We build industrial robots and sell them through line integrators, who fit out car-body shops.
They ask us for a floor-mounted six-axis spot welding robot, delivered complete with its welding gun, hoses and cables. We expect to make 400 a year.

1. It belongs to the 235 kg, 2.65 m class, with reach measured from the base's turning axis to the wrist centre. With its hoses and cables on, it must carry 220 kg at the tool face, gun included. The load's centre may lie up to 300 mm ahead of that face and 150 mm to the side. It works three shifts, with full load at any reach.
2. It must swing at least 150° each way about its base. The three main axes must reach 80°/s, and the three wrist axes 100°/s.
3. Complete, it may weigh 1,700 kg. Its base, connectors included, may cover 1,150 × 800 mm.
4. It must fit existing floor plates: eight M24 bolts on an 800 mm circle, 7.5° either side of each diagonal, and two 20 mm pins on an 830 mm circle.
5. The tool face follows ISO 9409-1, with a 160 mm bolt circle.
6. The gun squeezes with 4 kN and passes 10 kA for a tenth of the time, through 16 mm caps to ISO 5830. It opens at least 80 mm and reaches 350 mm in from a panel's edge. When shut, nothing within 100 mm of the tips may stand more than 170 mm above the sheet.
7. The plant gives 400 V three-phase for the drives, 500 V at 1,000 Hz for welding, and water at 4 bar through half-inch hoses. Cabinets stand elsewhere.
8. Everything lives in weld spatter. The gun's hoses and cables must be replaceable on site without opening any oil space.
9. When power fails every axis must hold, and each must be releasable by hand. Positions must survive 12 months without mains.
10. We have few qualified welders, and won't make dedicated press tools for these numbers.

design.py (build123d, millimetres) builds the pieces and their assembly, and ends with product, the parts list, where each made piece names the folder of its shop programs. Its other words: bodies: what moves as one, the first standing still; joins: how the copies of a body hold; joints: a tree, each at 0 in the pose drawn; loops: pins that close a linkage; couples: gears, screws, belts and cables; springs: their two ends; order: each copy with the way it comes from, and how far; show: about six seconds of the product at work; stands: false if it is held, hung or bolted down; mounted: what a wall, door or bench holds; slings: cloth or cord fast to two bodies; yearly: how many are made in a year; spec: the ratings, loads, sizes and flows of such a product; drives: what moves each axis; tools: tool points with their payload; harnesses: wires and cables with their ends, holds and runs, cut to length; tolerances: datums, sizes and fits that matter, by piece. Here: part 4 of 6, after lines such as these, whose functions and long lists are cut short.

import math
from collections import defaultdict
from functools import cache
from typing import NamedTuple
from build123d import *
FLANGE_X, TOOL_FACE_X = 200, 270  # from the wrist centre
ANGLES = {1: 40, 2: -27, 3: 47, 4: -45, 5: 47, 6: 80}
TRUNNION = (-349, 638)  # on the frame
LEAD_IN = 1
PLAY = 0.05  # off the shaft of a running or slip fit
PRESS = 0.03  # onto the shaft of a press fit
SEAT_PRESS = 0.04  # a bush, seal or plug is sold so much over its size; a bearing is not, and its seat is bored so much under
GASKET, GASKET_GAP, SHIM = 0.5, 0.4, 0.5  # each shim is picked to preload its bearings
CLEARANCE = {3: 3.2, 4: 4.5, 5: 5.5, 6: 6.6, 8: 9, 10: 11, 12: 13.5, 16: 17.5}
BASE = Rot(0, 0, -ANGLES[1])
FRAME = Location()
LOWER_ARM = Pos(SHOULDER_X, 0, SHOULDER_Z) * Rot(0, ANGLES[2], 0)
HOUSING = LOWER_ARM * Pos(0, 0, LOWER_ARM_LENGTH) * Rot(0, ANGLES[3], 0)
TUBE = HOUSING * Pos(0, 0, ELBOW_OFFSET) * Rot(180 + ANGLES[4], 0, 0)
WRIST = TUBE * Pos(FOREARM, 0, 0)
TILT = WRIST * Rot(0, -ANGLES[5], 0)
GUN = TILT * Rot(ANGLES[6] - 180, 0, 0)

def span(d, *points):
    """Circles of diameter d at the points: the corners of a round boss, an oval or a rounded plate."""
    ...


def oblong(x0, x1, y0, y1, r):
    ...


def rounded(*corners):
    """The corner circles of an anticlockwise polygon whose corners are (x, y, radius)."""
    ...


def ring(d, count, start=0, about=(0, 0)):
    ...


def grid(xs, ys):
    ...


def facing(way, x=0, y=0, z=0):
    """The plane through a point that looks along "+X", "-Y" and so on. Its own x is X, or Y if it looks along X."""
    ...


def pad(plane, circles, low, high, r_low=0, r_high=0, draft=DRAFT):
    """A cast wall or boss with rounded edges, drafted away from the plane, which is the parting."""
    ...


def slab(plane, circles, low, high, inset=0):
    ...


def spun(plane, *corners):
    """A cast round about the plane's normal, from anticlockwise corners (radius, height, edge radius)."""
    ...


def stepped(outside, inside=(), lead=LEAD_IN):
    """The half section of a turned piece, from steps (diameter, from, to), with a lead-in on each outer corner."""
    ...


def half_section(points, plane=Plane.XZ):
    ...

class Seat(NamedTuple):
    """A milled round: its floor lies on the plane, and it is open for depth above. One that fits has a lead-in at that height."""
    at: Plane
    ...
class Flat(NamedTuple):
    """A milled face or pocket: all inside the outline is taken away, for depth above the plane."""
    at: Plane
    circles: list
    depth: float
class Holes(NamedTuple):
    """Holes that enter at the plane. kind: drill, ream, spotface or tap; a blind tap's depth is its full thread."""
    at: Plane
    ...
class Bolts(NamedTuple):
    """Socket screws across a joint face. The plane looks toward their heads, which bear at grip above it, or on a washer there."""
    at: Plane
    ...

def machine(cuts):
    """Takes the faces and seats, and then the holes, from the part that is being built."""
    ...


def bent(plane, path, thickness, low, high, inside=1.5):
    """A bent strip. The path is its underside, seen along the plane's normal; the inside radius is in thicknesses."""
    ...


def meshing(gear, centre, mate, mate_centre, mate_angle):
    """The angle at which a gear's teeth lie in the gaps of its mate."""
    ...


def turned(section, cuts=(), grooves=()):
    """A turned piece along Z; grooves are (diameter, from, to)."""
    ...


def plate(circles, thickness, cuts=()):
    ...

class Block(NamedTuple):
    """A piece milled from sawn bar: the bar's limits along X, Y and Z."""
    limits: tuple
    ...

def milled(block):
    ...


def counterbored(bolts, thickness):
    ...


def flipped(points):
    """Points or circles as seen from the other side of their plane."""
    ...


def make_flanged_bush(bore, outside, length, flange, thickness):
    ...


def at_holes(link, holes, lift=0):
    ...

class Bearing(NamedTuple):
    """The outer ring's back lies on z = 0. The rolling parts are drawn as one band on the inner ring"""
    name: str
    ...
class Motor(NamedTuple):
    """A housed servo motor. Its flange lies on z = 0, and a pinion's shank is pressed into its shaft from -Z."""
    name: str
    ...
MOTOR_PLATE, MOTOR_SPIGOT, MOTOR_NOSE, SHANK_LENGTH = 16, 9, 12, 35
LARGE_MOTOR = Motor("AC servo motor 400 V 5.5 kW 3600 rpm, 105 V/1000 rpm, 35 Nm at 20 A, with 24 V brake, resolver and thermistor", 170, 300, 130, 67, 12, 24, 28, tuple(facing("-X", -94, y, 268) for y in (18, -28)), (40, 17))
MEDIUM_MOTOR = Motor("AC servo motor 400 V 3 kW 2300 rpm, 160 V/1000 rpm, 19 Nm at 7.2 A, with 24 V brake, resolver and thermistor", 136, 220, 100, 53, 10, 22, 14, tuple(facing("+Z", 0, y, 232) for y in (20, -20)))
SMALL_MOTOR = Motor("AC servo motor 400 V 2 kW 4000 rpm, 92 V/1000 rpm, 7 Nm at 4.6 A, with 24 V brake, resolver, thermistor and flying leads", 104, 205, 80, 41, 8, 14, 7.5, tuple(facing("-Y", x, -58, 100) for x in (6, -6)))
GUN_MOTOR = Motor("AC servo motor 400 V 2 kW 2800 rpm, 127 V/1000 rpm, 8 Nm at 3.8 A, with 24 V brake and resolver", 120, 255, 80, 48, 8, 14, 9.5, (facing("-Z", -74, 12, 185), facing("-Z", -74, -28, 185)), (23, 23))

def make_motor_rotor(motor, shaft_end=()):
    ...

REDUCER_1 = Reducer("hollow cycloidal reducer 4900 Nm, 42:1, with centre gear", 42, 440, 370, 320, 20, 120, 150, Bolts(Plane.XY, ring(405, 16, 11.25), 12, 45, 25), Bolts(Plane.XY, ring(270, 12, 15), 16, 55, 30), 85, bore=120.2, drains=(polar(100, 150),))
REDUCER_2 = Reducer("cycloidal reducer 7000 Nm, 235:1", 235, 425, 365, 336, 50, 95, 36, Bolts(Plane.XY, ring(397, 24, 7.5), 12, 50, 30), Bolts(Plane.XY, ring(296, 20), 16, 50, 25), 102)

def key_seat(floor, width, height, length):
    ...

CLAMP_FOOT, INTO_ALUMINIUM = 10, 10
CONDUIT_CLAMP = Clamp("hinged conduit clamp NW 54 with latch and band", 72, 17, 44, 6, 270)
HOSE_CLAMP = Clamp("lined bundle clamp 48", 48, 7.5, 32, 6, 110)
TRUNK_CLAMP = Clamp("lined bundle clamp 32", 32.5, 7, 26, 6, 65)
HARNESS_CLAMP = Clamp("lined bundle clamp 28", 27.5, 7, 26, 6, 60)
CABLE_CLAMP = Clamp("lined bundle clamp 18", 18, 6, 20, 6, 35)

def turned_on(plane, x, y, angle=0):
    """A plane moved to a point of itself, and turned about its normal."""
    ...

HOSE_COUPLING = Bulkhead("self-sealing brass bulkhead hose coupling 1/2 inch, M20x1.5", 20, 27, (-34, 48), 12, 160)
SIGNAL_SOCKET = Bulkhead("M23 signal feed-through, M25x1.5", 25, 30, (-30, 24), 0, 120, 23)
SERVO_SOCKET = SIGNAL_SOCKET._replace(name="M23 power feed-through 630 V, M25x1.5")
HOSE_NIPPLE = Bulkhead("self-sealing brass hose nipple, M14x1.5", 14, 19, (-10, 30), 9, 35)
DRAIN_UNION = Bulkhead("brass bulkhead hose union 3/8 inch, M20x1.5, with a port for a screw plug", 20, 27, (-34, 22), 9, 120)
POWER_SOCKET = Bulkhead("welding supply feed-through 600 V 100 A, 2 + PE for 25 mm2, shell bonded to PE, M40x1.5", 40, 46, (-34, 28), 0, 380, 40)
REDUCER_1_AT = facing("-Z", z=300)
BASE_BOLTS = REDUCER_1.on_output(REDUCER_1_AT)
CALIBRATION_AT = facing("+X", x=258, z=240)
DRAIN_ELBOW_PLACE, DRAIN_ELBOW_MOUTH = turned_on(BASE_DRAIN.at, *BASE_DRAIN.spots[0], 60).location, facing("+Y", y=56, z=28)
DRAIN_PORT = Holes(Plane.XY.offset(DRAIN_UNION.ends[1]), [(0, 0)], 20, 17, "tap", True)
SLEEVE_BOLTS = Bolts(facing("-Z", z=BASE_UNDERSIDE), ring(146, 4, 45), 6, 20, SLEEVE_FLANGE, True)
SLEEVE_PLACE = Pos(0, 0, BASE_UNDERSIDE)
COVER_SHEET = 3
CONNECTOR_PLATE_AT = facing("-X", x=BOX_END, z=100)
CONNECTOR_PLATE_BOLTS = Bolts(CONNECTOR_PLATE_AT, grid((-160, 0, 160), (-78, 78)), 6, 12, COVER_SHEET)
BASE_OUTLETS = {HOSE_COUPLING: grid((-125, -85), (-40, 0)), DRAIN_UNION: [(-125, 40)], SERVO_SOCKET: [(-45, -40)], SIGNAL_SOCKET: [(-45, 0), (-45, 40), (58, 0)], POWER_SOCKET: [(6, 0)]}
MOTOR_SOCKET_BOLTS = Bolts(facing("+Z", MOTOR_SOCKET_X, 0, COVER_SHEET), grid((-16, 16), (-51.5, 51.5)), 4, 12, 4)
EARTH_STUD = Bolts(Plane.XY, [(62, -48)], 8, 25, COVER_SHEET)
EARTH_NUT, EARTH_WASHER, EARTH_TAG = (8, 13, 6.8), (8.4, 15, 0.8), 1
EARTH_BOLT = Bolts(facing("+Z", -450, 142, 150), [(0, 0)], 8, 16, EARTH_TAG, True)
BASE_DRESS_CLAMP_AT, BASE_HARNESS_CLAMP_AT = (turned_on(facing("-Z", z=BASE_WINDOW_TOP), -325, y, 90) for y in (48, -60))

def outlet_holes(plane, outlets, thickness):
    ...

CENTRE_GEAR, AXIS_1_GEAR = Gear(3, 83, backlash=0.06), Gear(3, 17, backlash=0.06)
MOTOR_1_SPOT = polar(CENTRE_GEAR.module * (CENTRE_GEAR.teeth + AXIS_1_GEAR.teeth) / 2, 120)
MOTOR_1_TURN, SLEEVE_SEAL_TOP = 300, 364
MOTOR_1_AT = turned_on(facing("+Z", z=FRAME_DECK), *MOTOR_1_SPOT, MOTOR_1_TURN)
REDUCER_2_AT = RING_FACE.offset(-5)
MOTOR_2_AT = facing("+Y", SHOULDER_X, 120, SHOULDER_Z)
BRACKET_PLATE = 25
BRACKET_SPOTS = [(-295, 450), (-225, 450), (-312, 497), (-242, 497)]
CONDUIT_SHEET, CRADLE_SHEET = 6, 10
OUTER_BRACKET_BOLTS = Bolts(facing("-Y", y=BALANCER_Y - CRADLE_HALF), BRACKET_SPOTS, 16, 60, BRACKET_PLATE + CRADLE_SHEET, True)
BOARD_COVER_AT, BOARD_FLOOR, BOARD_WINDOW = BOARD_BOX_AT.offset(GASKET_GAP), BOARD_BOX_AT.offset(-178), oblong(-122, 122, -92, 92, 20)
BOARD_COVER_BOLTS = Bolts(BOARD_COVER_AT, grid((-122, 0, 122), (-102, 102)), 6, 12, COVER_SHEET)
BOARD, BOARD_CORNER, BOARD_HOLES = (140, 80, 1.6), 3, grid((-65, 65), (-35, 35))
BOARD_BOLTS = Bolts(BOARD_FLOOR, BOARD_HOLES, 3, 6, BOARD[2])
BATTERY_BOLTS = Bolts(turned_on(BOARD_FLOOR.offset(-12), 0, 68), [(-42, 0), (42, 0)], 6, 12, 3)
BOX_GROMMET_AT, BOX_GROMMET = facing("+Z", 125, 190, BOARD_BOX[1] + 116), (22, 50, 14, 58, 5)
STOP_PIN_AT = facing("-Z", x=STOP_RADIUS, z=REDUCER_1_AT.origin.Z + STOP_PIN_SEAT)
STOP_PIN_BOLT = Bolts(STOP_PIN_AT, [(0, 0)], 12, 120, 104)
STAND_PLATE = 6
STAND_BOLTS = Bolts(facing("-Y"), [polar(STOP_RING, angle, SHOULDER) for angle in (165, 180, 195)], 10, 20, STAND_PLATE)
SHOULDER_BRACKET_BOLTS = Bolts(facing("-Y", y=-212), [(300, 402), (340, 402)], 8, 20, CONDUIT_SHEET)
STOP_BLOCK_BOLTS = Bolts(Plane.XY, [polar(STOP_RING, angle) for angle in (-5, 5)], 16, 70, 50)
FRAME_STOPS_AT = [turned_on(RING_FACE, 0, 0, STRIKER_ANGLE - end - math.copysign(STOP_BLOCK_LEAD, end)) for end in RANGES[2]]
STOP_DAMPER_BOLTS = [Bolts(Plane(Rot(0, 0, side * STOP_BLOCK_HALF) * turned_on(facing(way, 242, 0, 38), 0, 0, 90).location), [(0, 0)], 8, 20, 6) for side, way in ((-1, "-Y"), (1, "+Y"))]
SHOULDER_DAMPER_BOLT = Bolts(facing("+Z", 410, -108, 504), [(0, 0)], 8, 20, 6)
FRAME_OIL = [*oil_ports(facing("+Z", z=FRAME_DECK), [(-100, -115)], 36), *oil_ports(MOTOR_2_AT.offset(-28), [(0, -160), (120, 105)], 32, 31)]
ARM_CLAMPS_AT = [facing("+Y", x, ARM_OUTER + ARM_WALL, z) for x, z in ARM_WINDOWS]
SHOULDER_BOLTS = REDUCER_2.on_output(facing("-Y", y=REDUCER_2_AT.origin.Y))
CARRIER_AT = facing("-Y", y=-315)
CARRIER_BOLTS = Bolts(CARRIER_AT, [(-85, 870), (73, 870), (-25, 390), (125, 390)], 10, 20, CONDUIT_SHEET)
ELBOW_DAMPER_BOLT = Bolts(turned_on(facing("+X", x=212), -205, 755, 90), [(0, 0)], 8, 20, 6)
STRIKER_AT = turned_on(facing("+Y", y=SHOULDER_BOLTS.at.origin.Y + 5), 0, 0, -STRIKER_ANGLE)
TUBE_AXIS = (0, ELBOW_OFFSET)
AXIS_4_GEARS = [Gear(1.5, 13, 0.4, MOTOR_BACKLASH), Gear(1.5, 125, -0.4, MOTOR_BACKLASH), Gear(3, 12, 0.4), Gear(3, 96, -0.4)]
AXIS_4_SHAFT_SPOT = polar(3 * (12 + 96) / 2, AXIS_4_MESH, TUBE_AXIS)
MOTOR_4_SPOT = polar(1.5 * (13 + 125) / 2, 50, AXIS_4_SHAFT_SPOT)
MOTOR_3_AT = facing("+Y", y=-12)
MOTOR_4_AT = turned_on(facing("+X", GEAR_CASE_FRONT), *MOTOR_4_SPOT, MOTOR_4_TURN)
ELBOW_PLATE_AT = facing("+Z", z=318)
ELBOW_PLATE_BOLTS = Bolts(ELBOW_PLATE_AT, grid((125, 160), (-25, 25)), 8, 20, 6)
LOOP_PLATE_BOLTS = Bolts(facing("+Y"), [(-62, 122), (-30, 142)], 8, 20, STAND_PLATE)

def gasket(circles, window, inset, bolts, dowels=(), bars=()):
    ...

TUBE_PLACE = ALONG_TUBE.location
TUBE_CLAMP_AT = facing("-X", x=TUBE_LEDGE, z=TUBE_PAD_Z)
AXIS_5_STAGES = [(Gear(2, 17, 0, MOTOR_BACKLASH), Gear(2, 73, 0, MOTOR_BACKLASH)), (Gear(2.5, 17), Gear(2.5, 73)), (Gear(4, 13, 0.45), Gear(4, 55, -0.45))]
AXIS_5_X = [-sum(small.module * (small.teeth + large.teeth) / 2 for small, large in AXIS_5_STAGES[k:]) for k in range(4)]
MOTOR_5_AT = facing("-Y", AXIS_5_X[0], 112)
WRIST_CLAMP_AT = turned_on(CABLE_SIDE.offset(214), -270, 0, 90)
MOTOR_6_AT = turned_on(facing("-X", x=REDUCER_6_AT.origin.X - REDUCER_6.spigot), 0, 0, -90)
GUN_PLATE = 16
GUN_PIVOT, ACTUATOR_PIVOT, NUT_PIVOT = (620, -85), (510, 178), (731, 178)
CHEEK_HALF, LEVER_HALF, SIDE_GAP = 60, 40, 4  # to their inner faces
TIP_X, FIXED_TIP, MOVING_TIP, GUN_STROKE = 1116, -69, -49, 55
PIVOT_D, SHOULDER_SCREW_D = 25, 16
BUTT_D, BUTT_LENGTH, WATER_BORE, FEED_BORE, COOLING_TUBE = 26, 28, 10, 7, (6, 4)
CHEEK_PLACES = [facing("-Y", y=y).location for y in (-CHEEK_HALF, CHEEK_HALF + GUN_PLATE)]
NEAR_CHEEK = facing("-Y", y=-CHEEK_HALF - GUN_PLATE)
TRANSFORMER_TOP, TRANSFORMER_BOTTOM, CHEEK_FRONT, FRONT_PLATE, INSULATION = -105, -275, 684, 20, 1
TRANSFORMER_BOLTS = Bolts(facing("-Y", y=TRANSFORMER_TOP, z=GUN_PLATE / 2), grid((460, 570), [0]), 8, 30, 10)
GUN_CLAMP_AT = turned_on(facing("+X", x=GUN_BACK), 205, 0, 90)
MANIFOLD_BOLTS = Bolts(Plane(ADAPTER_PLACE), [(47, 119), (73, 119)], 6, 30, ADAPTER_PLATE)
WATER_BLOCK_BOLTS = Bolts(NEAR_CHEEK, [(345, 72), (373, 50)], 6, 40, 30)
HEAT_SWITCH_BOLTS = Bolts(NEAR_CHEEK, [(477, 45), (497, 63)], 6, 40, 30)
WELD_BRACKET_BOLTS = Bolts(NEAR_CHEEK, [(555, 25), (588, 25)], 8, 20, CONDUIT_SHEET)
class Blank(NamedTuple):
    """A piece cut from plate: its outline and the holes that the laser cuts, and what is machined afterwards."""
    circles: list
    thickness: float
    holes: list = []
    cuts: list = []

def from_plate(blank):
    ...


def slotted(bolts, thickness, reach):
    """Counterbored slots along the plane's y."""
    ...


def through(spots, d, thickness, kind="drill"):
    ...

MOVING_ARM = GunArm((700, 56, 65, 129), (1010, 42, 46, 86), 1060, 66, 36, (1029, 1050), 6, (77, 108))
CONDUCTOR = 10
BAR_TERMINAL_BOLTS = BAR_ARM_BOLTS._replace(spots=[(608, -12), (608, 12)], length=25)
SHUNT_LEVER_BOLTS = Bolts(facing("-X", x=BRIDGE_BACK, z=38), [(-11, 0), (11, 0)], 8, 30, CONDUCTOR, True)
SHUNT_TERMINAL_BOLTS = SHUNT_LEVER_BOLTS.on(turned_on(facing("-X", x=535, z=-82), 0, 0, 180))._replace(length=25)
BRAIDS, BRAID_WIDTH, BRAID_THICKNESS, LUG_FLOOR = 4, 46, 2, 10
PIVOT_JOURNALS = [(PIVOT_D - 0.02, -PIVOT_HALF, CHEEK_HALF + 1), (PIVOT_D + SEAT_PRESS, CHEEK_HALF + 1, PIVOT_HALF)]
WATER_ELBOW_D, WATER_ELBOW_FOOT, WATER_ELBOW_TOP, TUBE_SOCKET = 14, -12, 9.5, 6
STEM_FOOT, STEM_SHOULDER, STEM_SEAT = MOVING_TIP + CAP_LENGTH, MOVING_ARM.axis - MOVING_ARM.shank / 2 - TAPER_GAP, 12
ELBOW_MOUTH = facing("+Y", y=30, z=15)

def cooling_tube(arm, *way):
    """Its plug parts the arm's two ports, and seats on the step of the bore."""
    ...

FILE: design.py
def make_arm_cooling_tube():
    return cooling_tube(MOVING_ARM, (MOVING_ARM.waterway.origin.X, MOVING_ARM.axis), (TIP_X - COOLING_TUBE[1] / 2, MOVING_ARM.axis))


def make_stem_cooling_tube():
    (outside, bore), ends = COOLING_TUBE, (STEM_FOOT - 1, MOVING_ARM.axis + WATER_ELBOW_FOOT + TUBE_SOCKET)
    return turned(stepped([(outside + 2 * SEAT_PRESS, *ends)], [(bore, *ends)], 0.2))


def hose_elbow(size, threaded, mouth):
    """With the thread, hexagon and bore of a straight fitting."""
    reach, height = mouth.origin.Y, mouth.origin.Z
    with BuildPart() as elbow:
        revolve(half_section(stepped([(size.thread, -threaded, 0), (size.flats - 1, 0, height + size.thread / 2 + 2)])), Axis.Z)
        with BuildSketch():
            RegularPolygon(size.flats / 2, 6, major_radius=False)
        extrude(amount=6)
        add(slab(mouth, span(size.thread), -reach, 0))
        add([slab(Plane.XY, span(size.bore), -threaded, height + (size.bore + 1) / 2), slab(mouth, span(size.bore - 1), -reach, 0)], mode=Mode.SUBTRACT)
    return elbow.part


def make_hose_elbow():
    return hose_elbow(HOSE_NIPPLE, -HOSE_NIPPLE.ends[0], ELBOW_MOUTH)


def make_shunt_braid():
    near, far = (bolts.at.offset((CONDUCTOR - BRAIDS * BRAID_THICKNESS) / 2).origin for bolts in (SHUNT_TERMINAL_BOLTS, SHUNT_LEVER_BOLTS))
    with BuildPart() as shunt:
        add(bent(facing("-Y"), [(near.X, near.Z + LUG_FLOOR), (near.X, -29), (far.X, -29), (far.X, far.Z - LUG_FLOOR - (BRAIDS - 1) * BRAID_THICKNESS)], BRAID_THICKNESS, -BRAID_WIDTH / 2, BRAID_WIDTH / 2, 13))
    return shunt.part


def make_shunt_lug():
    with BuildPart() as lug:
        add(slab(Plane.XY, oblong(-25, 25, -18, 22, 1), 0, CONDUCTOR))
        with Locations((0, LUG_FLOOR, CONDUCTOR / 2)):
            Box(BRAID_WIDTH, 20, BRAIDS * BRAID_THICKNESS, align=(Align.CENTER, Align.MIN, Align.CENTER), mode=Mode.SUBTRACT)
        machine([SHUNT_LEVER_BOLTS.on(Plane.XY).clear()])
    return lug.part


# ---------------------------------------------------------------- electric cylinder: its own Z runs along the screw, and its Y toward the motor

CYLINDER = facing("+X", z=ACTUATOR_PIVOT[1]).location
BELT_CENTRES, PULLEY_D, PULLEY_BORE, PULLEY_Z, PULLEY_WIDTH = 112.5, 62.5, 20, 399, 26
MOTOR_PLATE_Z, BLOCK_Z, BLOCK_END, CARRIER_Z, NUT_FLANGE_Z, GUARD_END = 427, 442, 560, 712, 752, 860
CARRIER_TOP = 41
BELT_TAKE_UP = 2  # the motor plate slides this far each way on its slots, to tension the belt
PULLEY_KEY, PULLEY_KEY_FLOOR = (6, 6, 20), facing("+X", x=6.5, z=PULLEY_Z + PULLEY_WIDTH / 2)
GUN_MOTOR_AT = facing("+Z", y=BELT_CENTRES, z=BLOCK_Z)
SCREW_BEARING = Bearing("axial angular contact ball bearing ZKLN2557, 25 x 57 x 28", 25, 57, 28, 340, 0)
BLOCK_BOLTS = Bolts(facing("-Z", z=BLOCK_Z), grid((-42, 42), (-12, 12)), 8, 25, 6)
BELT_COVER_BOLTS = Bolts(facing("-Z", z=MOTOR_PLATE_Z), grid((-48, 48), (30, -40, -140)), 6, 40, 27)
BALL_NUT_BOLTS = Bolts(facing("+Z", z=NUT_FLANGE_Z), ring(65, 4, 45), 8, 25, 12)
GUARD_BOLTS = Bolts(facing("+Y", y=CARRIER_TOP), [(-18, -721), (18, -721)], 6, 12, COVER_SHEET)
GUARD_PLACE = GUARD_BOLTS.at.location
SHOULDER_LENGTH = GUN_PLATE + SIDE_GAP + 0.2
SHOULDER_SCREW = (40, 18, 11)  # shoulder, thread and head; half of the shoulder stands in the block
BLOCK_TRUNNIONS = [Holes(facing(way, z=ACTUATOR_PIVOT[0]).offset(CHEEK_HALF - SIDE_GAP + SHOULDER_LENGTH - SHOULDER_SCREW[0]), [(0, 0)], 12, 23, "tap", True) for way in ("-X", "+X")]
# The carrier's two trunnions are of one piece with it, and run in bushes through the whole thickness of the levers
CARRIER_HALF, TRUNNION_END = LEVER_HALF - SIDE_GAP, LEVER_HALF + GUN_PLATE + LEAD_IN
CARRIER_TRUNNIONS = [Seat(facing(way, z=NUT_PIVOT[0]).offset(CARRIER_HALF), 100, TRUNNION_END - CARRIER_HALF, True, PIVOT_JOURNALS[0][0]) for way in ("-X", "+X")]

# The block's bore is narrow between the trunnions, and wide under the bearing and round the cuff of the bellows
BLOCK_WAIST, BLOCK_BORE, BEARING_RELIEF, CUFF_SOCKET = 36, 50, 2, 13
BEARING_BLOCK = Block((SIDE_GAP - CHEEK_HALF, CHEEK_HALF - SIDE_GAP, -38, 38, BLOCK_Z, BLOCK_END), [
    Holes(BLOCK_BOLTS.at, [(0, 0)], BLOCK_BORE, SCREW_BEARING.width + BEARING_RELIEF, "spotface"),
    Holes(BLOCK_BOLTS.at, [(0, 0)], BLOCK_WAIST, BLOCK_END - BLOCK_Z + 0.5, "spotface"),
    Seat(BLOCK_BOLTS.at.offset(-SCREW_BEARING.width), SCREW_BEARING.seat(), SCREW_BEARING.width, True),
    BLOCK_BOLTS.tapped(),
    *(cut for holes in BLOCK_TRUNNIONS for cut in (Seat(holes.at, SHOULDER_SCREW_D, SHOULDER_SCREW[0] - SHOULDER_LENGTH, True), holes)),
    Holes(facing("+Z", z=BLOCK_END), [(0, 0)], BLOCK_BORE, CUFF_SOCKET, "spotface"),
])
NUT_CARRIER = Block((-TRUNNION_END, TRUNNION_END, -CARRIER_TOP, CARRIER_TOP, CARRIER_Z, NUT_FLANGE_Z), [
    Seat(facing("+Z", z=CARRIER_Z - 0.5), 50, NUT_FLANGE_Z - CARRIER_Z + 0.5, True),
    BALL_NUT_BOLTS.tapped(),
    GUARD_BOLTS.tapped(),
    *CARRIER_TRUNNIONS,
])
BELT_COVER_MITRES = [rounded(*[(side * x, y, 11) for x, y in ((78, 142), (90, 202), (30, 190))][::side]) for side in (1, -1)]
BELT_COVER = Block((-58, 58, -40, 170, 394, MOTOR_PLATE_Z), [
    Flat(facing("+Z", z=397), span(76, (0, 0), (0, BELT_CENTRES)), 30),
    *(Flat(facing(way, z=410).offset(-1), seen, 18) for mitre in BELT_COVER_MITRES for way, seen in (("+Z", mitre), ("-Z", flipped(mitre)))),
    *counterbored(BELT_COVER_BOLTS, 33),
])
BELT_COVER_EYE = Holes(facing("+Y", y=170, z=413), [(0, 0)], 8, 11, "tap")
MOTOR_PLATE_PLACE = Pos(0, 0, MOTOR_PLATE_Z)
GUN_MOTOR_PLATE = Blank(oblong(-62, 62, -42, 175, 6), BLOCK_Z - MOTOR_PLATE_Z, [through([(0, 0)], 46, 15), through([(0, BELT_CENTRES)], 60, 15)], [
    GUN_MOTOR.seat(GUN_MOTOR_AT.offset(-MOTOR_PLATE_Z)),
    GUN_MOTOR.bolts(GUN_MOTOR_AT).seen_from(MOTOR_PLATE_PLACE).tapped(15),
    *slotted(BLOCK_BOLTS.seen_from(MOTOR_PLATE_PLACE), 15, BELT_TAKE_UP),
    BELT_COVER_BOLTS.seen_from(MOTOR_PLATE_PLACE).tapped(15),
])


def make_bearing_block():
    return milled(BEARING_BLOCK)


def make_nut_carrier():
    return milled(NUT_CARRIER)


def make_belt_cover():
    return milled(BELT_COVER._replace(cuts=[*BELT_COVER.cuts, BELT_COVER_EYE]))


def make_gun_motor_plate():
    return from_plate(GUN_MOTOR_PLATE)


def bracket(plane, path, thickness, low, high, holes):
    with BuildPart() as piece:
        add(bent(plane, path, thickness, low, high))
        machine(holes)
    return piece.part


def make_screw_guard():
    return bracket(facing("+X"), [(-GUARD_END, -78), (-GUARD_END, 0), (-CARRIER_Z, 0)], COVER_SHEET, -30, 30, [GUARD_BOLTS.on(Plane.XY).clear()])


def make_gun_motor_rotor():
    with BuildPart() as rotor:
        add(make_motor_rotor(GUN_MOTOR, [(PULLEY_BORE + PRESS, PULLEY_Z - BLOCK_Z, -MOTOR_NOSE)]))
        machine([key_seat(turned_on(PULLEY_KEY_FLOOR, 0, -BLOCK_Z), *PULLEY_KEY)])
    return rotor.part


def make_ball_screw():
    shoulder = BLOCK_Z + SCREW_BEARING.width
    return turned(stepped([(PULLEY_BORE + PRESS, PULLEY_Z, BLOCK_Z - 13), (SCREW_BEARING.bore, BLOCK_Z - 13, shoulder), (32 - PLAY, shoulder, 800)], lead=0.5), [key_seat(PULLEY_KEY_FLOOR, *PULLEY_KEY)])


def make_ball_nut():
    """DIN 69051, 32 x 5."""
    flange = NUT_FLANGE_Z + BALL_NUT_BOLTS.grip
    with BuildPart() as nut:
        add(turned(stepped([(50 - 0.02, 700, NUT_FLANGE_Z), (80, NUT_FLANGE_Z, flange), (44, flange, 774)], [(32, 700, 774)], 0.5), [BALL_NUT_BOLTS.clear()]))
        Box(62, 100, 2000, mode=Mode.INTERSECT)
    return nut.part


def make_shoulder_screw(shoulder, threaded, head):
    with BuildPart() as screw:
        add(turned(stepped([(12, -threaded, 0), (SHOULDER_SCREW_D - 0.02, 0, shoulder), (24, shoulder, shoulder + head)], lead=0.5)))
        with BuildSketch(Plane.XY.offset(shoulder + head)):
            RegularPolygon(4, 6, major_radius=False)
        extrude(amount=-6, mode=Mode.SUBTRACT)
    return screw.part


def make_pulley(flanged):
    """The teeth of pulleys and belt are left plain"""
    outside = [(70, 0, 2), (PULLEY_D, 2, PULLEY_WIDTH - 2), (70, PULLEY_WIDTH - 2, PULLEY_WIDTH)] if flanged else [(PULLEY_D, 0, PULLEY_WIDTH)]
    return turned(stepped(outside, [(PULLEY_BORE, 0, PULLEY_WIDTH)], 0.5), [Flat(Plane.XY, oblong(0, 12.8, -3, 3, 0.2), PULLEY_WIDTH)])


def make_belt():
    with BuildPart() as belt:
        with BuildSketch(Plane.XY.offset(3)):
            with Locations((0, BELT_CENTRES / 2)):
                SlotCenterToCenter(BELT_CENTRES, PULLEY_D + 3.5, 90)
                SlotCenterToCenter(BELT_CENTRES, PULLEY_D, 90, mode=Mode.SUBTRACT)
        extrude(amount=20)
    return belt.part


def make_bellows(start, end, first_cuff, last_cuff, folds, wall=2):
    step = (end - start - 24) / (2 * folds)
    inside = [(first_cuff / 2, start), (first_cuff / 2, start + 12), *((34 if k % 2 else 25, start + 12 + k * step) for k in range(1, 2 * folds)), (last_cuff / 2, end - 12), (last_cuff / 2, end)]
    return turned([*((r + wall, z) for r, z in inside), *inside[::-1]])


# ---------------------------------------------------------------- transformer, water and signals

TRANSFORMER_PORTS = Holes(facing("-Z", z=TRANSFORMER_BOTTOM), grid((490, 525), (150, -30)), HOSE_NIPPLE.thread, 13, "tap")
TRANSFORMER_INLET = facing("+Z", 560, -160, TRANSFORMER_TOP)
SENSOR_BOX_BOLTS = Bolts(facing("+Z", 480, -155, TRANSFORMER_TOP), [(-24, 0), (24, 0)], 6, 30, 22)
SENSOR_BOX_INLET = facing("-X", 432, -155, TRANSFORMER_TOP + 12)
# The transformer's own thermostats stop the weld through the sensor box; the switch on the cheek only warns of a hot frame
THERMOSTAT_OUTLET = facing("+Z", 514, -92, TRANSFORMER_TOP + 10)
MANIFOLD_PORTS = [Holes(facing("-Y", y=35), grid((210, 238), (120, 148)), HOSE_NIPPLE.thread, 13, "tap"), Holes(facing("+Y", y=85), grid((210, 238), (-120, -148)), HOSE_NIPPLE.thread, 13, "tap")]
MANIFOLD = Block((195, TOOL_FACE_X, 35, 85, 104, 164), [*MANIFOLD_PORTS, Holes(*MANIFOLD_PORTS[0][:2], 10, 50, through=True), MANIFOLD_BOLTS.tapped()])
WATER_PORTS = [Holes(NEAR_CHEEK.offset(30), [(394, 62), (354, 42)], HOSE_NIPPLE.thread, 13, "tap"), Holes(facing("-Z", y=NEAR_CHEEK.origin.Y - 13, z=15), [(394, 0), (354, 0)], HOSE_NIPPLE.thread, 13, "tap")]
WATER_BLOCK = Block((335, 410, NEAR_CHEEK.origin.Y - 30, NEAR_CHEEK.origin.Y, 15, 80), [*WATER_PORTS, Holes(*WATER_PORTS[1][:2], 10, 48), WATER_BLOCK_BOLTS.clear()])
WELD_BRACKET_PLACE = Pos(590, -195, 68)
WELD_PLUG_BOLTS = Bolts(Plane.XY, ring(76, 4, 45), 6, 25, CONDUIT_SHEET + 10)
WELD_PLUG_OUTLET, WELD_SOCKET_OUTLET = facing("-X", x=-58, z=42), facing("-Z", y=30, z=-85)


def make_transformer():
    with BuildPart() as unit:
        add(pad(facing("-Y"), oblong(445, 585, TRANSFORMER_BOTTOM, TRANSFORMER_TOP, 8), -95, 185, 3, 3, 0))
        add(slab(facing("-Y"), oblong(465, 565, TRANSFORMER_BOTTOM + 20, TRANSFORMER_TOP - 30, 8), 183, 185), mode=Mode.SUBTRACT)
        add(slab(SHUNT_TERMINAL_BOLTS.at, oblong(-25, 25, -28, 16, 2), -16, 0))
        add(slab(BAR_TERMINAL_BOLTS.at, oblong(580, 624, -24, 24, 2), -16, 0))
        add(slab(TRANSFORMER_INLET, span(34), -2, 16))
        add(slab(THERMOSTAT_OUTLET, span(14), -12, 0))
        machine([Holes(facing("-Y", y=-185), grid((456, 574), (TRANSFORMER_TOP - 20, TRANSFORMER_BOTTOM + 20)), 7, 12)])
        machine([*(cut for place in CHEEK_PLACES for cut in counterbored(TRANSFORMER_BOLTS.moved(place), TRANSFORMER_TOP - TRANSFORMER_BOTTOM)), *TRANSFORMER_THREADS])
    return unit.part


TRANSFORMER_THREADS = [TRANSFORMER_PORTS, SHUNT_TERMINAL_BOLTS.tapped(16), BAR_TERMINAL_BOLTS.tapped(16), SENSOR_BOX_BOLTS.tapped()]


def make_manifold():
    return milled(MANIFOLD)


def make_water_block():
    return milled(WATER_BLOCK)


def make_weld_bracket():
    foot = NEAR_CHEEK.origin.Y - CONDUIT_SHEET - WELD_BRACKET_PLACE.position.Y
    holes = [through([(0, 0)], 52, CONDUIT_SHEET), through(WELD_PLUG_BOLTS.spots, CLEARANCE[6], CONDUIT_SHEET), WELD_BRACKET_BOLTS.seen_from(WELD_BRACKET_PLACE).clear()]
    return bracket(facing("+X"), [(-100, 0), (foot, 0), (foot, -60)], CONDUIT_SHEET, -48, 48, holes)


def make_weld_plug():
    with BuildPart() as plug:
        add(spun(Plane.XY, (0, 0, 0), (25, 0, 0), (25, CONDUIT_SHEET, 0), (46, CONDUIT_SHEET, 0), (46, WELD_PLUG_BOLTS.grip, 2), (31, WELD_PLUG_BOLTS.grip, 0), (26, 64, 16), (0, 64, 0)))
        add(pad(WELD_PLUG_OUTLET.offset(-50), span(38), 0, 50, 0, 3, 4))
        machine([WELD_PLUG_BOLTS.clear()])
    return plug.part


def make_weld_socket():
    with BuildPart() as socket:
        add(slab(Plane.XY, oblong(-36, 36, -36, 36, 8), -14, 0))
        add(pad(facing("-Y", z=-40), span(70), -65, 85, 4, draft=0))
        add(slab(WELD_SOCKET_OUTLET, span(32), -20, 0))
        machine([WELD_PLUG_BOLTS.tapped(14)])
    return socket.part


def make_weld_socket_cap():
    return turned(stepped([(74, 0, 16)], lead=1.5), [Seat(facing("-Z", z=13), 70 - SEAT_PRESS, 13)])


def make_sensor_box():
    with BuildPart() as box:
        add(pad(Plane.XY, oblong(-48, 48, -28, 28, 6), 0, SENSOR_BOX_BOLTS.grip, 0, 2, 0))
        with BuildSketch(Plane.XY.offset(SENSOR_BOX_BOLTS.grip)):
            with GridLocations(34, 32, 3, 2):
                Circle(8.5)
        extrude(amount=10)
        machine([SENSOR_BOX_BOLTS.on(Plane.XY).clear()])
    return box.part


def make_heat_switch():
    with BuildPart() as switch:
        add(pad(NEAR_CHEEK, oblong(466, 508, 35, 73, 6), 0, HEAT_SWITCH_BOLTS.grip, 0, 3, 0))
        machine([HEAT_SWITCH_BOLTS.clear()])
    return switch.part


# ================================================================ dress pack brackets and the board box


def clamp_holes(size, plane, thickness):
    """The tapped holes for a clamp that stands on top of a plate."""
    return size.bolts(plane).tapped(thickness)


CARRIER_TOP_FACE = Plane.XY.offset(CONDUIT_SHEET)
CARRIER_CLAMPS_AT = [turned_on(CARRIER_TOP_FACE, 2, 181), turned_on(CARRIER_TOP_FACE, 16, 981, 180)]
COUPLING_LEVEL = 618
COUPLING_BOLTS = Bolts(CARRIER_AT.offset(CONDUIT_SHEET), [(-90, 582), (27, 582), (148, 582)], 6, 12, CONDUIT_SHEET)
CARRIER_CORNERS = [(-76, 155, 10), (80, 155, 10), (82, 235, 10), (140, 254, 10), (171, 623, 40), (115, 909, 40), (94, 1006, 10), (-64, 1006, 10), (-111, 945, 20), (-118, 600, 40), (-79, 282, 40)]
DRESS_CARRIER = Blank(rounded(*CARRIER_CORNERS), CONDUIT_SHEET, [CARRIER_BOLTS.on(Plane.XY).clear()], [
    *(clamp_holes(CONDUIT_CLAMP, plane, CONDUIT_SHEET) for plane in CARRIER_CLAMPS_AT),
    through(COUPLING_BOLTS.spots, COUPLING_BOLTS.m, CONDUIT_SHEET, "tap"),
])
COUPLING_PLACE = Pos(0, 0, COUPLING_LEVEL)
ARM_OUTLETS = {HOSE_COUPLING: grid((-73, -23, 27, 77), [-388]), SERVO_SOCKET: [(-48, -356)], SIGNAL_SOCKET: grid((2, 52), [-356]), POWER_SOCKET: [(128, -368)]}

BRACKET_CLAMP_AT = turned_on(Plane.XY.offset(CRADLE_SHEET), -243, 579, 53)
CONDUIT_PLATE_PLACE = OUTER_BRACKET_BOLTS.at.offset(BRACKET_PLATE).location
CONDUIT_PLATE = Blank(rounded((-315, 432, 12), (-205, 432, 12), (-168, 625, 12), (-215, 662, 12), (-345, 525, 12)), CRADLE_SHEET, [through(BRACKET_SPOTS, 18, CRADLE_SHEET)], [clamp_holes(CONDUIT_CLAMP, BRACKET_CLAMP_AT, CRADLE_SHEET)])

STAND_DRESS_CLAMP_AT, STAND_HARNESS_CLAMP_AT = facing("-Z", -45, 790), facing("-Z", 19, 720)
STAND_RETURN_CLAMP_AT = facing("+Z", 32, 750, STAND_PLATE)
STAND_CORNERS = [(-22, 695, 8), (106, 705, 12), (102, 780, 200), (106, 855, 12), (60, 855, 20), (10, 810, 30), (-100, 810, 8), (-100, 770, 8), (-22, 730, 30)]
CABLE_STAND = Blank(rounded(*STAND_CORNERS), STAND_PLATE, [STAND_BOLTS.on(Plane.XY).clear()], [clamp_holes(HOSE_CLAMP, STAND_DRESS_CLAMP_AT, STAND_PLATE), clamp_holes(TRUNK_CLAMP, STAND_HARNESS_CLAMP_AT, STAND_PLATE), clamp_holes(HARNESS_CLAMP, STAND_RETURN_CLAMP_AT, STAND_PLATE)])

STAND_TOP_FACE = Plane.XY.offset(STAND_PLATE)
ELBOW_STEP = 30
ELBOW_CONDUIT_AT, ELBOW_HARNESS_AT = turned_on(STAND_TOP_FACE.offset(ELBOW_STEP), 260, 240, 8), turned_on(STAND_TOP_FACE, 170, -62)
ELBOW_PLATE_CORNERS = [(108, -80, 10), (215, -80, 30), (305, 0, 30), (305, 180, 20), (335, 215, 10), (335, 275, 10), (185, 255, 10), (185, 205, 10), (220, 180, 20), (220, 42, 20), (108, 42, 10)]
ELBOW_CLAMP_HOLES = [clamp_holes(CONDUIT_CLAMP, ELBOW_CONDUIT_AT, STAND_PLATE), clamp_holes(HARNESS_CLAMP, ELBOW_HARNESS_AT, STAND_PLATE)]

LOOP_DRESS_AT, LOOP_HARNESS_AT = turned_on(STAND_TOP_FACE, -300, 250, 75), turned_on(STAND_TOP_FACE, -330, 165, 75)
LOOP_PLATE = Blank(rounded((-60, 100, 14), (0, 145, 14), (-255, 225, 40), (-265, 305, 8), (-305, 315, 8), (-355, 135, 8), (-320, 125, 8), (-265, 165, 40)), STAND_PLATE, [LOOP_PLATE_BOLTS.on(Plane.XY).clear()], [clamp_holes(HOSE_CLAMP, LOOP_DRESS_AT, STAND_PLATE), clamp_holes(CABLE_CLAMP, LOOP_HARNESS_AT, STAND_PLATE)])

SHOULDER_STEP = 45
SHOULDER_CLAMP_AT = turned_on(Plane.XY.offset(SHOULDER_STEP + CONDUIT_SHEET), 318, 555)
SHOULDER_CLAMP_HOLES = [clamp_holes(HARNESS_CLAMP, SHOULDER_CLAMP_AT, CONDUIT_SHEET)]

STANDOFF, GLAND_SQUEEZE = 15, 4
BUTTONS, BUTTON_HOLE, BUTTON_HEIGHT, BUTTON_GAP = grid(range(-50, 51, 20), [14]), 13, 5, 0.4
STANDOFF_BOLTS = Bolts(BOARD_COVER_AT, BOARD_HOLES, 3, 6, COVER_SHEET)
BRAKE_BOARD_BOLTS = BOARD_BOLTS.on(facing("-Y", *BOARD_COVER_AT.offset(-STANDOFF).origin))
BOARD_COVER = Blank(oblong(-135, 135, -115, 115, 20), COVER_SHEET, [BOARD_COVER_BOLTS.on(Plane.XY).clear(), STANDOFF_BOLTS.on(Plane.XY).clear(), through(BUTTONS, BUTTON_HOLE, COVER_SHEET)])


def make_dress_carrier():
    return from_plate(DRESS_CARRIER)


def make_coupling_plate():
    foot = COUPLING_BOLTS.at.origin.Y - CONDUIT_SHEET
    holes = [*outlet_holes(CARRIER_TOP_FACE, ARM_OUTLETS, CONDUIT_SHEET), COUPLING_BOLTS.seen_from(COUPLING_PLACE).clear()]
    return bracket(facing("+X"), [(-410, 0), (foot, 0), (foot, -52)], CONDUIT_SHEET, -110, 165, holes)


def make_conduit_plate():
    return from_plate(CONDUIT_PLATE)


def make_cable_stand():
    return from_plate(CABLE_STAND)


def make_elbow_plate(cuts=ELBOW_CLAMP_HOLES):
    with BuildPart() as piece:
        add(bent(facing("+X"), [(-90, 0), (75, 0), (135, ELBOW_STEP), (290, ELBOW_STEP)], STAND_PLATE, 100, 340))
        add(slab(Plane.XY, rounded(*ELBOW_PLATE_CORNERS), -1, 2 * ELBOW_STEP), mode=Mode.INTERSECT)
        machine([ELBOW_PLATE_BOLTS.on(Plane.XY).clear(), *cuts])
    return piece.part


def make_loop_plate():
    return from_plate(LOOP_PLATE)

def make_shoulder_bracket(cuts=SHOULDER_CLAMP_HOLES):
    return bracket(facing("+X"), [(385, 0), (430, 0), (492, SHOULDER_STEP), (572, SHOULDER_STEP)], CONDUIT_SHEET, 279, 357, [SHOULDER_BRACKET_BOLTS.on(Plane.XY).clear(), *cuts])


def make_board_cover():
    return from_plate(BOARD_COVER)


def make_board_cover_gasket():
    return gasket(BOARD_COVER.circles, BOARD_WINDOW, 0, BOARD_COVER_BOLTS)


def make_box_grommet():
    bore, hole, *rest = BOX_GROMMET
    return make_flanged_bush(bore, hole + GLAND_SQUEEZE, *rest)


def make_button_boot():
    plunger = BUTTON_HEIGHT + BUTTON_GAP - STANDOFF - COVER_SHEET
    return turned(stepped([(5, plunger, -COVER_SHEET - 1), (BUTTON_HOLE + 0.8, -COVER_SHEET - 1, 0), (18, 0, 2)], lead=0.5), [Seat(facing("-Z", z=1), 10, COVER_SHEET + 2, island=5)])


def bare_board():
    length, width, thickness = BOARD
    return plate(oblong(-length / 2, length / 2, -width / 2, width / 2, BOARD_CORNER), thickness, [BOARD_BOLTS.on(Plane.XY).clear()])


def make_measurement_board():
    return bare_board()


def make_brake_release_board():
    return bare_board()


def make_battery():
    with BuildPart() as pack:
        add(slab(Plane.XY, oblong(-50, 50, -18, 18, 6), 0, BATTERY_BOLTS.grip))
        add(pad(Plane.XY, oblong(-34, 34, -18, 18, 6), 0, 38, 0, 4, 0))
        machine([BATTERY_BOLTS.on(Plane.XY).clear()])
    return pack.part


# ================================================================ where each copy lies, what holds it, and the order of assembly

# Screws are of class 12.9, and go in with thread locker. Flange sealant closes the faces between each reducer's output and its link,
# under the motor cap, and round the screws of the axis 5 wheel. A "press" of a keyed wheel is a shrink fit, and that of a key or dowel lies in its tolerances
PLACES, BODIES, JOINS = defaultdict(list), defaultdict(list), []
UP, FORWARD, LEFT = (0, 0, 1), (1, 0, 0), (0, 1, 0)


def point(link, *at):
    return [round(v, 4) for v in (link * Pos(*at or (0, 0, 0))).position]


def heading(link, way=UP, sign=1):
    return [round(sign * v, 8) for v in (link * Pos(*way)).position - link.position]


def fit(piece, body, *places, on=None, by="press"):
    """Adds copies of a piece to a body, joined to another copy if one is given, and returns their names."""
    names = [f"{piece}-{len(PLACES[piece]) + k + 1}" for k in range(len(places))]
    PLACES[piece] += places
    BODIES[body] += names
    JOINS.extend([name, on, by] for name in names if on)
    return names


def put(names, link=None, travel=0, way=UP):
    """A step: the copies come in from a way of the link, or from the opposite one if the travel is negative."""
    return {"put": names} | ({"from": heading(link, way, math.copysign(1, travel)), "travel": abs(travel)} if travel else {})


def set_in(piece, body, place, travel=0, way=UP, **join):
    return put(fit(piece, body, place, **join), place, travel, way)


def set_all(piece, body, places, travel, **join):
    return put(fit(piece, body, *places, **join), places[0], travel)


def screw(bolts, body, link, sunk=0):
    return set_all(f"Screw M{bolts.m}x{bolts.length}", body, bolts.places(link), bolts.length + sunk + 2)


def screw_on_washers(bolts, body, link):
    return [set_all(f"Washer M{bolts.m}", body, at_holes(link, bolts, bolts.grip), 10), screw(bolts, body, link)]


def screw_singly(bolts, body, link):
    """Screws round a neck: each is brought in from the side, and then driven home."""
    steps, face = [], link * bolts.at.location
    for spot, place in zip(bolts.spots, bolts.places(link)):
        steps.append(put(fit(f"Screw M{bolts.m}x{bolts.length}", body, place)) | {"path": [heading(face, UP, bolts.length + 2), heading(face, (*spot, 0), 0.6)]})
    return steps


def built_aside(name, steps, link, travel, way=UP):
    return [{"group": name, "steps": steps}, put(["@" + name], link, travel, way)]


def bearing(name, place, travel, housing, shaft):
    """housing and shaft are each (body, copy)."""
    return put([*fit(f"{name} outer ring", housing[0], place, on=housing[1]), *fit(f"{name} inner ring", shaft[0], place, on=shaft[1])], place, travel)


def motor_parts(name, body, rotor, place):
    return [copy for part in ("stator", "brake", "resolver") for copy in fit(f"{name} {part}", body, place)] + fit(f"{name} rotor", rotor, place)


class Drive(NamedTuple):
    """An axis's motor where it sits, and what it gives at the joint: Nm rated and peak, degrees a second."""
    name: str
    motor: Motor
    body: str
    place: Location
    rated: float
    peak: float
    speed: float
    copy: int = 1

    def part(self, part):
        return f"{self.name} {part}-{self.copy}"


# Each is rated at what its motor gives through its gears at 83 to 95 %, or at what its reducer bears, whichever is less.
DRIVES = {
    1: Drive("Large motor", LARGE_MOTOR, "frame", MOTOR_1_AT.location, 4900, 12000, 100),
    2: Drive("Large motor", LARGE_MOTOR, "frame", MOTOR_2_AT.location, 6900, 17000, 90, 2),
    3: Drive("Large motor", LARGE_MOTOR, "arm housing", HOUSING * MOTOR_3_AT.location, 5000, 12000, 90, 3),
    4: Drive("Medium motor", MEDIUM_MOTOR, "arm housing", HOUSING * MOTOR_4_AT.location, 1380, 3400, 170),
    5: Drive("Medium motor", MEDIUM_MOTOR, "wrist", WRIST * MOTOR_5_AT.location, 1380, 3400, 120, 2),
    6: Drive("Small motor", SMALL_MOTOR, "tilt housing", TILT * MOTOR_6_AT.location, 700, 1750, 190),
}


def mount_motor(axis, pinion=None, angle=0):
    """Its pinion, or its reducer's input gear, is pressed in on the bench."""
    name, motor, body, place, *_ = DRIVES[axis]
    steps = [put(motor_parts(name, body, f"rotor {axis}", place)), put(fit(f"{name} O-ring", body, place * Pos(0, 0, -5)), place, -15)]
    steps.append(set_in(pinion or f"Reducer {axis} input gear", f"rotor {axis}", place * Rot(0, 0, angle), -40, on=DRIVES[axis].part("rotor")))
    return [*built_aside(f"motor {axis}", steps, place, 80 if axis == 4 else 360), screw(motor.bolts(Plane.XY), body, place)]


def mount_reducer(axis, unit, place, output_place, case_body, output_body):
    name, (low, high) = f"Reducer {axis}", unit.disc_room
    parts = [*fit(f"{name} case", case_body, place), *fit(f"{name} output", output_body, output_place), *fit(f"{name} disc", output_body, *(output_place * Pos(0, 0, z) for z in (low, (low + high + 1) / 2)))]
    if unit.bore:
        parts += fit("Reducer 1 centre gear", "centre gear", place)
    if unit.motor:  # it is sealed as sold
        steps = [put(parts, place, 160)]
    else:
        steps = built_aside(name.lower(), [put(parts), set_in(f"{name} O-ring", case_body, place * Pos(0, 0, -5), -unit.spigot - 30)], place, 160)
    return [*steps, screw(unit.case_bolts, case_body, place)]


def oil_plugs(ports, body, link):
    return [set_all("Oil plug", body, at_holes(link, holes), 45) for holes in ports if holes.kind == "tap"]


def dowels(body, link, holes, on, piece):
    return set_all(piece, body, at_holes(link, holes, 0.5 - holes.depth), holes.depth + 5, on=on)


def dowel_pair(body, link, holes, on):
    """A round dowel, and a diamond pin whose relief looks toward it."""
    (x0, y0), (x1, y1) = holes.spots
    first, second = at_holes(link, holes, 0.5 - holes.depth)
    turn = Rot(0, 0, math.degrees(math.atan2(y1 - y0, x1 - x0)))
    return [set_in(piece, body, place, holes.depth + 5, on=on) for piece, place in (("Dowel", first), ("Diamond pin", second * turn))]


def clamp_on(travel, size, body, place, *into):
    parts = [CLAMPS[size], *CONDUIT_FITTINGS * (size is CONDUIT_CLAMP)]
    return [put([copy for part in parts for copy in fit(part, body, place)], place, travel), screw(size.bolts(Plane.XY, *into), body, place)]


def damper_on(bolt, body, link, piece="Damper"):
    return [set_in(piece, body, link * bolt.at.location, 20), screw(bolt, body, link)]


def stop_block(body, place):
    return [set_in("Stop block", body, place, 20), screw(STOP_BLOCK_BOLTS, body, place, 20)]


def outlets_in(outlets, body, face, thickness):
    steps = []
    for size, spots in outlets.items():
        places = [face * Pos(x, y) for x, y in spots]
        steps += [set_all(BULKHEADS[size], body, places, 40), set_all(f"Lock nut M{size.thread}", body, [place * Pos(0, 0, -thickness - 10) for place in places], -35)]
    return steps


def gear_shaft(name, link, axis, wheel, size, travel, housing, cover):
    """The steps for the housing's bearing, for the pinion shaft with its key and wheel, and for the cover's bearing with its shim."""
    shaft, body, place = f"{name}-1", name.lower(), link * axis.location
    near, far = [Plane(axis.location * end.location) for end in (facing("+Z", z=size.steps[0][1]), facing("-Z", z=size.steps[-1][2]))][:: 1 if travel > 0 else -1]
    steps = [
        set_in(name, body, place),
        set_in("Gear key", body, place * size.key_floor.location, 12, on=shaft),
        set_in(wheel, body, place, math.copysign(70, size.key_at - size.face[0]), on=shaft),
    ]
    bearings = [bearing("Gear bearing", link * end.location, way, (housing[0], seat), (body, shaft)) for end, way, seat in ((near, abs(travel), housing[1]), (far, -20, cover))]
    shim = set_in("Gear shim", housing[0], link * far.offset(-SHIM).location, -10)
    return bearings[:1], built_aside(body, steps, place, travel), [bearings[1], shim]


CLAMPS = {CONDUIT_CLAMP: "Conduit clamp", HOSE_CLAMP: "Hose clamp", TRUNK_CLAMP: "Trunk clamp", HARNESS_CLAMP: "Harness clamp", CABLE_CLAMP: "Cable clamp"}
CONDUIT_FITTINGS = ["Conduit band", "Conduit latch"]
BULKHEADS = {HOSE_COUPLING: "Hose coupling", SERVO_SOCKET: "Servo socket", SIGNAL_SOCKET: "Signal socket", POWER_SOCKET: "Power socket", HOSE_NIPPLE: "Hose nipple", DRAIN_UNION: "Drain union"}

# Each gear stands with its teeth in the gaps of the next one toward the joint.
AXIS_1_ANGLE = meshing(AXIS_1_GEAR, MOTOR_1_SPOT, CENTRE_GEAR, (0, 0), 0) - MOTOR_1_TURN
AXIS_4_ANGLES = [meshing(AXIS_4_GEARS[2], AXIS_4_SHAFT_SPOT, AXIS_4_GEARS[3], TUBE_AXIS, 180 + ANGLES[4])]
AXIS_4_ANGLES.insert(0, meshing(AXIS_4_GEARS[0], MOTOR_4_SPOT, AXIS_4_GEARS[1], AXIS_4_SHAFT_SPOT, AXIS_4_ANGLES[0]))
AXIS_5_ANGLES = [-ANGLES[5]]
for stage in (2, 1, 0):
    AXIS_5_ANGLES.insert(0, meshing(AXIS_5_STAGES[stage][0], (AXIS_5_X[stage], 0), AXIS_5_STAGES[stage][1], (AXIS_5_X[stage + 1], 0), AXIS_5_ANGLES[0]))

CONNECTOR_FACE = BASE * CONNECTOR_PLATE_AT.offset(COVER_SHEET).location
EARTH_PLACE = CONNECTOR_FACE * facing("-Z", *EARTH_STUD.spots[0], -COVER_SHEET).location
EARTH_TAGS = EARTH_PLACE * Pos(0, 0, EARTH_WASHER[2] + EARTH_NUT[2])
COUPLING_FACE = LOWER_ARM * COUPLING_PLACE * Pos(0, 0, CONDUIT_SHEET)
BRAKE_BOARD_PLACE = BOARD_COVER_AT.offset(-STANDOFF - BOARD[2]).location
ARM_TUBE, ACTUATOR = TUBE * TUBE_PLACE, GUN * CYLINDER

# Each clamp: its size, its body and its place.
HOLDS = {
    "base harness": (TRUNK_CLAMP, "base", BASE * BASE_HARNESS_CLAMP_AT.location),
    "base dress": (HOSE_CLAMP, "base", BASE * BASE_DRESS_CLAMP_AT.location),
    "stand harness": (TRUNK_CLAMP, "frame", STAND_BOLTS.at.location * STAND_HARNESS_CLAMP_AT.location),
    "stand return": (HARNESS_CLAMP, "frame", STAND_BOLTS.at.location * STAND_RETURN_CLAMP_AT.location),
    "stand dress": (HOSE_CLAMP, "frame", STAND_BOLTS.at.location * STAND_DRESS_CLAMP_AT.location),
    "shoulder": (HARNESS_CLAMP, "frame", SHOULDER_BRACKET_BOLTS.at.location * SHOULDER_CLAMP_AT.location),
    "cradle": (CONDUIT_CLAMP, "frame", CONDUIT_PLATE_PLACE * BRACKET_CLAMP_AT.location),
    "arm foot": (HARNESS_CLAMP, "lower arm", LOWER_ARM * ARM_CLAMPS_AT[0].location),
    "arm head": (HARNESS_CLAMP, "lower arm", LOWER_ARM * ARM_CLAMPS_AT[1].location),
    "carrier foot": (CONDUIT_CLAMP, "lower arm", LOWER_ARM * CARRIER_AT.location * CARRIER_CLAMPS_AT[0].location),
    "carrier head": (CONDUIT_CLAMP, "lower arm", LOWER_ARM * CARRIER_AT.location * CARRIER_CLAMPS_AT[1].location),
    "elbow harness": (HARNESS_CLAMP, "arm housing", HOUSING * ELBOW_PLATE_AT.location * ELBOW_HARNESS_AT.location),
    "elbow dress": (CONDUIT_CLAMP, "arm housing", HOUSING * ELBOW_PLATE_AT.location * ELBOW_CONDUIT_AT.location),
    "loop harness": (CABLE_CLAMP, "arm housing", HOUSING * LOOP_PLATE_BOLTS.at.location * LOOP_HARNESS_AT.location),
    "loop dress": (HOSE_CLAMP, "arm housing", HOUSING * LOOP_PLATE_BOLTS.at.location * LOOP_DRESS_AT.location),
    "tube": (CABLE_CLAMP, "wrist", ARM_TUBE * TUBE_CLAMP_AT.location),
    "wrist": (HOSE_CLAMP, "wrist", WRIST * WRIST_CLAMP_AT.location, INTO_ALUMINIUM),
    "gun": (HOSE_CLAMP, "gun", GUN * GUN_CLAMP_AT.location, INTO_ALUMINIUM),
}
CLAMP_COPIES = {}


def clamps(*names, travel=60):
    steps = []
    for name in names:
        steps += clamp_on(travel, *HOLDS[name])
        CLAMP_COPIES[name] = steps[-2]["put"][0]
    return steps


def base_steps():
    frame = lambda: [
        set_in("Frame", "frame", FRAME),
        set_in("Axis 1 seal", "frame", facing("-Z", z=SLEEVE_SEAL_TOP).location, 90, on="Frame-1"),
        *mount_reducer(1, REDUCER_1, REDUCER_1_AT.location, BASE * REDUCER_1_AT.location, "frame", "base"),
        set_in("Stop pin", "frame", STOP_PIN_AT.location, 40),
        screw(STOP_PIN_BOLT, "frame", FRAME),
    ]
    sleeve, plate_place = BASE * SLEEVE_PLACE, BASE * CONNECTOR_PLATE_AT.location
    connectors = lambda: [
        set_in("Connector plate", "base", plate_place),
        set_all("Earth stud", "base", EARTH_STUD.places(plate_place), 30),
        set_in("Earth washer", "base", EARTH_PLACE, 30),
        *(set_in("Earth nut", "base", EARTH_TAGS * Pos(0, 0, z), 30) for z in (-EARTH_NUT[2], 2 * EARTH_TAG)),
        set_in("Motor socket", "base", plate_place * MOTOR_SOCKET_BOLTS.at.location, 20),
        screw(MOTOR_SOCKET_BOLTS, "base", plate_place),
        set_all("Nut M4", "base", [place * Rot(180, 0, 0) for place in at_holes(plate_place, MOTOR_SOCKET_BOLTS, -COVER_SHEET)], 10),
        *outlets_in(BASE_OUTLETS, "base", CONNECTOR_FACE, COVER_SHEET),
        *oil_plugs([DRAIN_PORT], "base", PLACES["Drain union"][0]),
    ]
    return [
        set_in("Base", "base", BASE),
        *built_aside("frame", frame(), FRAME, 200),
        screw(BASE_BOLTS, "base", BASE),
        *built_aside("sleeve", [set_in("Cable sleeve", "base", sleeve), set_in("Sleeve O-ring", "base", sleeve * Pos(0, 0, 48), 200)], sleeve, -400),
        *screw_on_washers(SLEEVE_BOLTS, "base", BASE),
        set_in("Drain elbow", "base", BASE * DRAIN_ELBOW_PLACE, 30),
        *screw_on_washers(EARTH_BOLT, "base", BASE),
        *clamps("base harness", "base dress"),
        set_in("Calibration cap", "base", BASE * CALIBRATION_AT.location, 20, on="Base-1"),
        *built_aside("connector plate", connectors(), CONNECTOR_FACE, 50),
        screw(CONNECTOR_PLATE_BOLTS, "base", BASE),
        *mount_motor(1, "Axis 1 pinion", AXIS_1_ANGLE),
    ]


def shoulder_steps():
    stand = STAND_BOLTS.at.location
    return [
        *damper_on(SHOULDER_DAMPER_BOLT, "frame", FRAME),
        *(step for plane, bolt in zip(FRAME_STOPS_AT, STOP_DAMPER_BOLTS) for step in (*stop_block("frame", plane.location), *damper_on(bolt, "frame", plane.location))),
        *mount_reducer(2, REDUCER_2, REDUCER_2_AT.location, LOWER_ARM * SHOULDER_BOLTS.at.offset(-REDUCER_2.height).location, "frame", "lower arm"),
        *mount_motor(2),
        *oil_plugs(FRAME_OIL, "frame", FRAME),
        *built_aside("cable stand", [set_in("Cable stand", "frame", stand), *clamps("stand harness", "stand return", "stand dress")], stand, 90),
        screw(STAND_BOLTS, "frame", FRAME),
        *built_aside("lower arm", [set_in("Lower arm", "lower arm", LOWER_ARM), *clamps("arm foot", "arm head", travel=220), *damper_on(ELBOW_DAMPER_BOLT, "lower arm", LOWER_ARM), *stop_block("lower arm", LOWER_ARM * STRIKER_AT.location)], LOWER_ARM, -100, LEFT),
        screw(SHOULDER_BOLTS, "lower arm", LOWER_ARM),
        set_in("Shoulder bracket", "frame", SHOULDER_BRACKET_BOLTS.at.location, 40),
        screw(SHOULDER_BRACKET_BOLTS, "frame", FRAME),
        *clamps("shoulder"),
    ]


def trunnion_bracket(name, outer_face, sign):
    """Its bush and cap go in from the outer face, which looks along sign * Y."""
    place, bore = facing("-Y", y=outer_face + BRACKET_PLATE * (sign < 0)).location, facing("+Y" if sign > 0 else "-Y", TRUNNION[0], outer_face, TRUNNION[1]).location
    steps = [set_in("Trunnion bracket", "frame", place)]
    steps += [set_in(piece, "frame", bore * Pos(0, 0, z), 30, on=steps[0]["put"][0]) for piece, z in (("Trunnion bush", -BRACKET_PLATE), ("Trunnion cap", 0))]
    return built_aside(name, steps, FRAME, 26 * sign, LEFT)
